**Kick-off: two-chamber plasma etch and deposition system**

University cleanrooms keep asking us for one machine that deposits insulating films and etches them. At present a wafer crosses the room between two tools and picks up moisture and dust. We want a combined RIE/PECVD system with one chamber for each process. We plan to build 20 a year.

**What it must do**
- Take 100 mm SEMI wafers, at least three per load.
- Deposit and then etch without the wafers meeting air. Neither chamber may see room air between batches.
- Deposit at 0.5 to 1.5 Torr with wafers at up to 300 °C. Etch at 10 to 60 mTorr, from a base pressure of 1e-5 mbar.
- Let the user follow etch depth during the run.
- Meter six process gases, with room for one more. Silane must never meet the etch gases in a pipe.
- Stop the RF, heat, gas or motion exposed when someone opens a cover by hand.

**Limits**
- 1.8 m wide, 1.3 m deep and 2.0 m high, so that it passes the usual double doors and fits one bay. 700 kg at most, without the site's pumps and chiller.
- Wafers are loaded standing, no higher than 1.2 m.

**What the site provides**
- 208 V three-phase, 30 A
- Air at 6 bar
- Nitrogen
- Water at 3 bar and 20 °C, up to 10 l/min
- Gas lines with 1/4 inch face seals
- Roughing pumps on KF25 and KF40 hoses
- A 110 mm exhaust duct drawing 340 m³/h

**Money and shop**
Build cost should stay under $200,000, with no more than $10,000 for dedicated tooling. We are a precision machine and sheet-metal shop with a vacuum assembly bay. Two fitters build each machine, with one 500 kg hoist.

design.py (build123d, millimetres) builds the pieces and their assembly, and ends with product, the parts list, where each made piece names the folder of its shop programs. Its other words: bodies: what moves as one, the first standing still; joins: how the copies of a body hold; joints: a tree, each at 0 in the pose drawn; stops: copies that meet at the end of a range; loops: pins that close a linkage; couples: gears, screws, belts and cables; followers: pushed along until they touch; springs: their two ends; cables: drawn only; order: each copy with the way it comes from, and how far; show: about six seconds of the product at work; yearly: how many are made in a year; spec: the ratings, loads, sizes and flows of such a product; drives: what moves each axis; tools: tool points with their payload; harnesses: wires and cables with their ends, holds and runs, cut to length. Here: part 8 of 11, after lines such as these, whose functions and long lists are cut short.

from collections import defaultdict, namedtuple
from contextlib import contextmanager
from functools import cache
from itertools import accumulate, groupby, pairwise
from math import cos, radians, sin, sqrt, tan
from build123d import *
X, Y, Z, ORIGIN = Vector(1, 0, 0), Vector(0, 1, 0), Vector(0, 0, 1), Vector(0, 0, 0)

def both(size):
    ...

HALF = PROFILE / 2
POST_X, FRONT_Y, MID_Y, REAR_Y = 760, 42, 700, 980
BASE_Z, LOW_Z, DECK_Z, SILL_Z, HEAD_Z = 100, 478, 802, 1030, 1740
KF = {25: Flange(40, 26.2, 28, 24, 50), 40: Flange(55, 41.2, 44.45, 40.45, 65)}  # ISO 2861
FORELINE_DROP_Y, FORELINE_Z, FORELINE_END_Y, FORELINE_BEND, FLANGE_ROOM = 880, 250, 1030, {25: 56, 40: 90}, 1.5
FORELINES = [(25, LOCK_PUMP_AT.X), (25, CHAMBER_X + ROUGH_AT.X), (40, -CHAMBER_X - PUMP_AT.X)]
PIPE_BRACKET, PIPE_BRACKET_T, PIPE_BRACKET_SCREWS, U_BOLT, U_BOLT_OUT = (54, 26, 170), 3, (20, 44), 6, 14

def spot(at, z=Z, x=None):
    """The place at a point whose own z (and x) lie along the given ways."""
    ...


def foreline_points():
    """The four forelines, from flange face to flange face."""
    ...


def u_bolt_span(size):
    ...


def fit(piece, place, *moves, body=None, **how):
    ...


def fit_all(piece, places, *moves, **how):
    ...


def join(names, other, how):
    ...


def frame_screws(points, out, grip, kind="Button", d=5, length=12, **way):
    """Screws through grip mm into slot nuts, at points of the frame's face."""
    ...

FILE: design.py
def fit_foreline_brackets():
    """They take the pull of the pumps' hoses."""
    for (size, x), name in zip(FORELINES, foreline_points()):
        foot = Vector(x + KF[size].tube / 2, REAR_Y, BASE_Z + HALF)
        fit("Foreline bracket", Location(foot), X * 20)
        frame_screws([foot + X * at for at in PIPE_BRACKET_SCREWS], Z, PIPE_BRACKET_T)
        join(name + "-1", fit({25: "Small", 40: "Large"}[size] + " pipe bolt", Pos(x, REAR_Y, FORELINE_Z), X * -70), "clamp")
        fit_all("Pipe nut", [spot((foot.X + PIPE_BRACKET_T, REAR_Y, FORELINE_Z + z), X) for z in both(u_bolt_span(size))], X * 20)
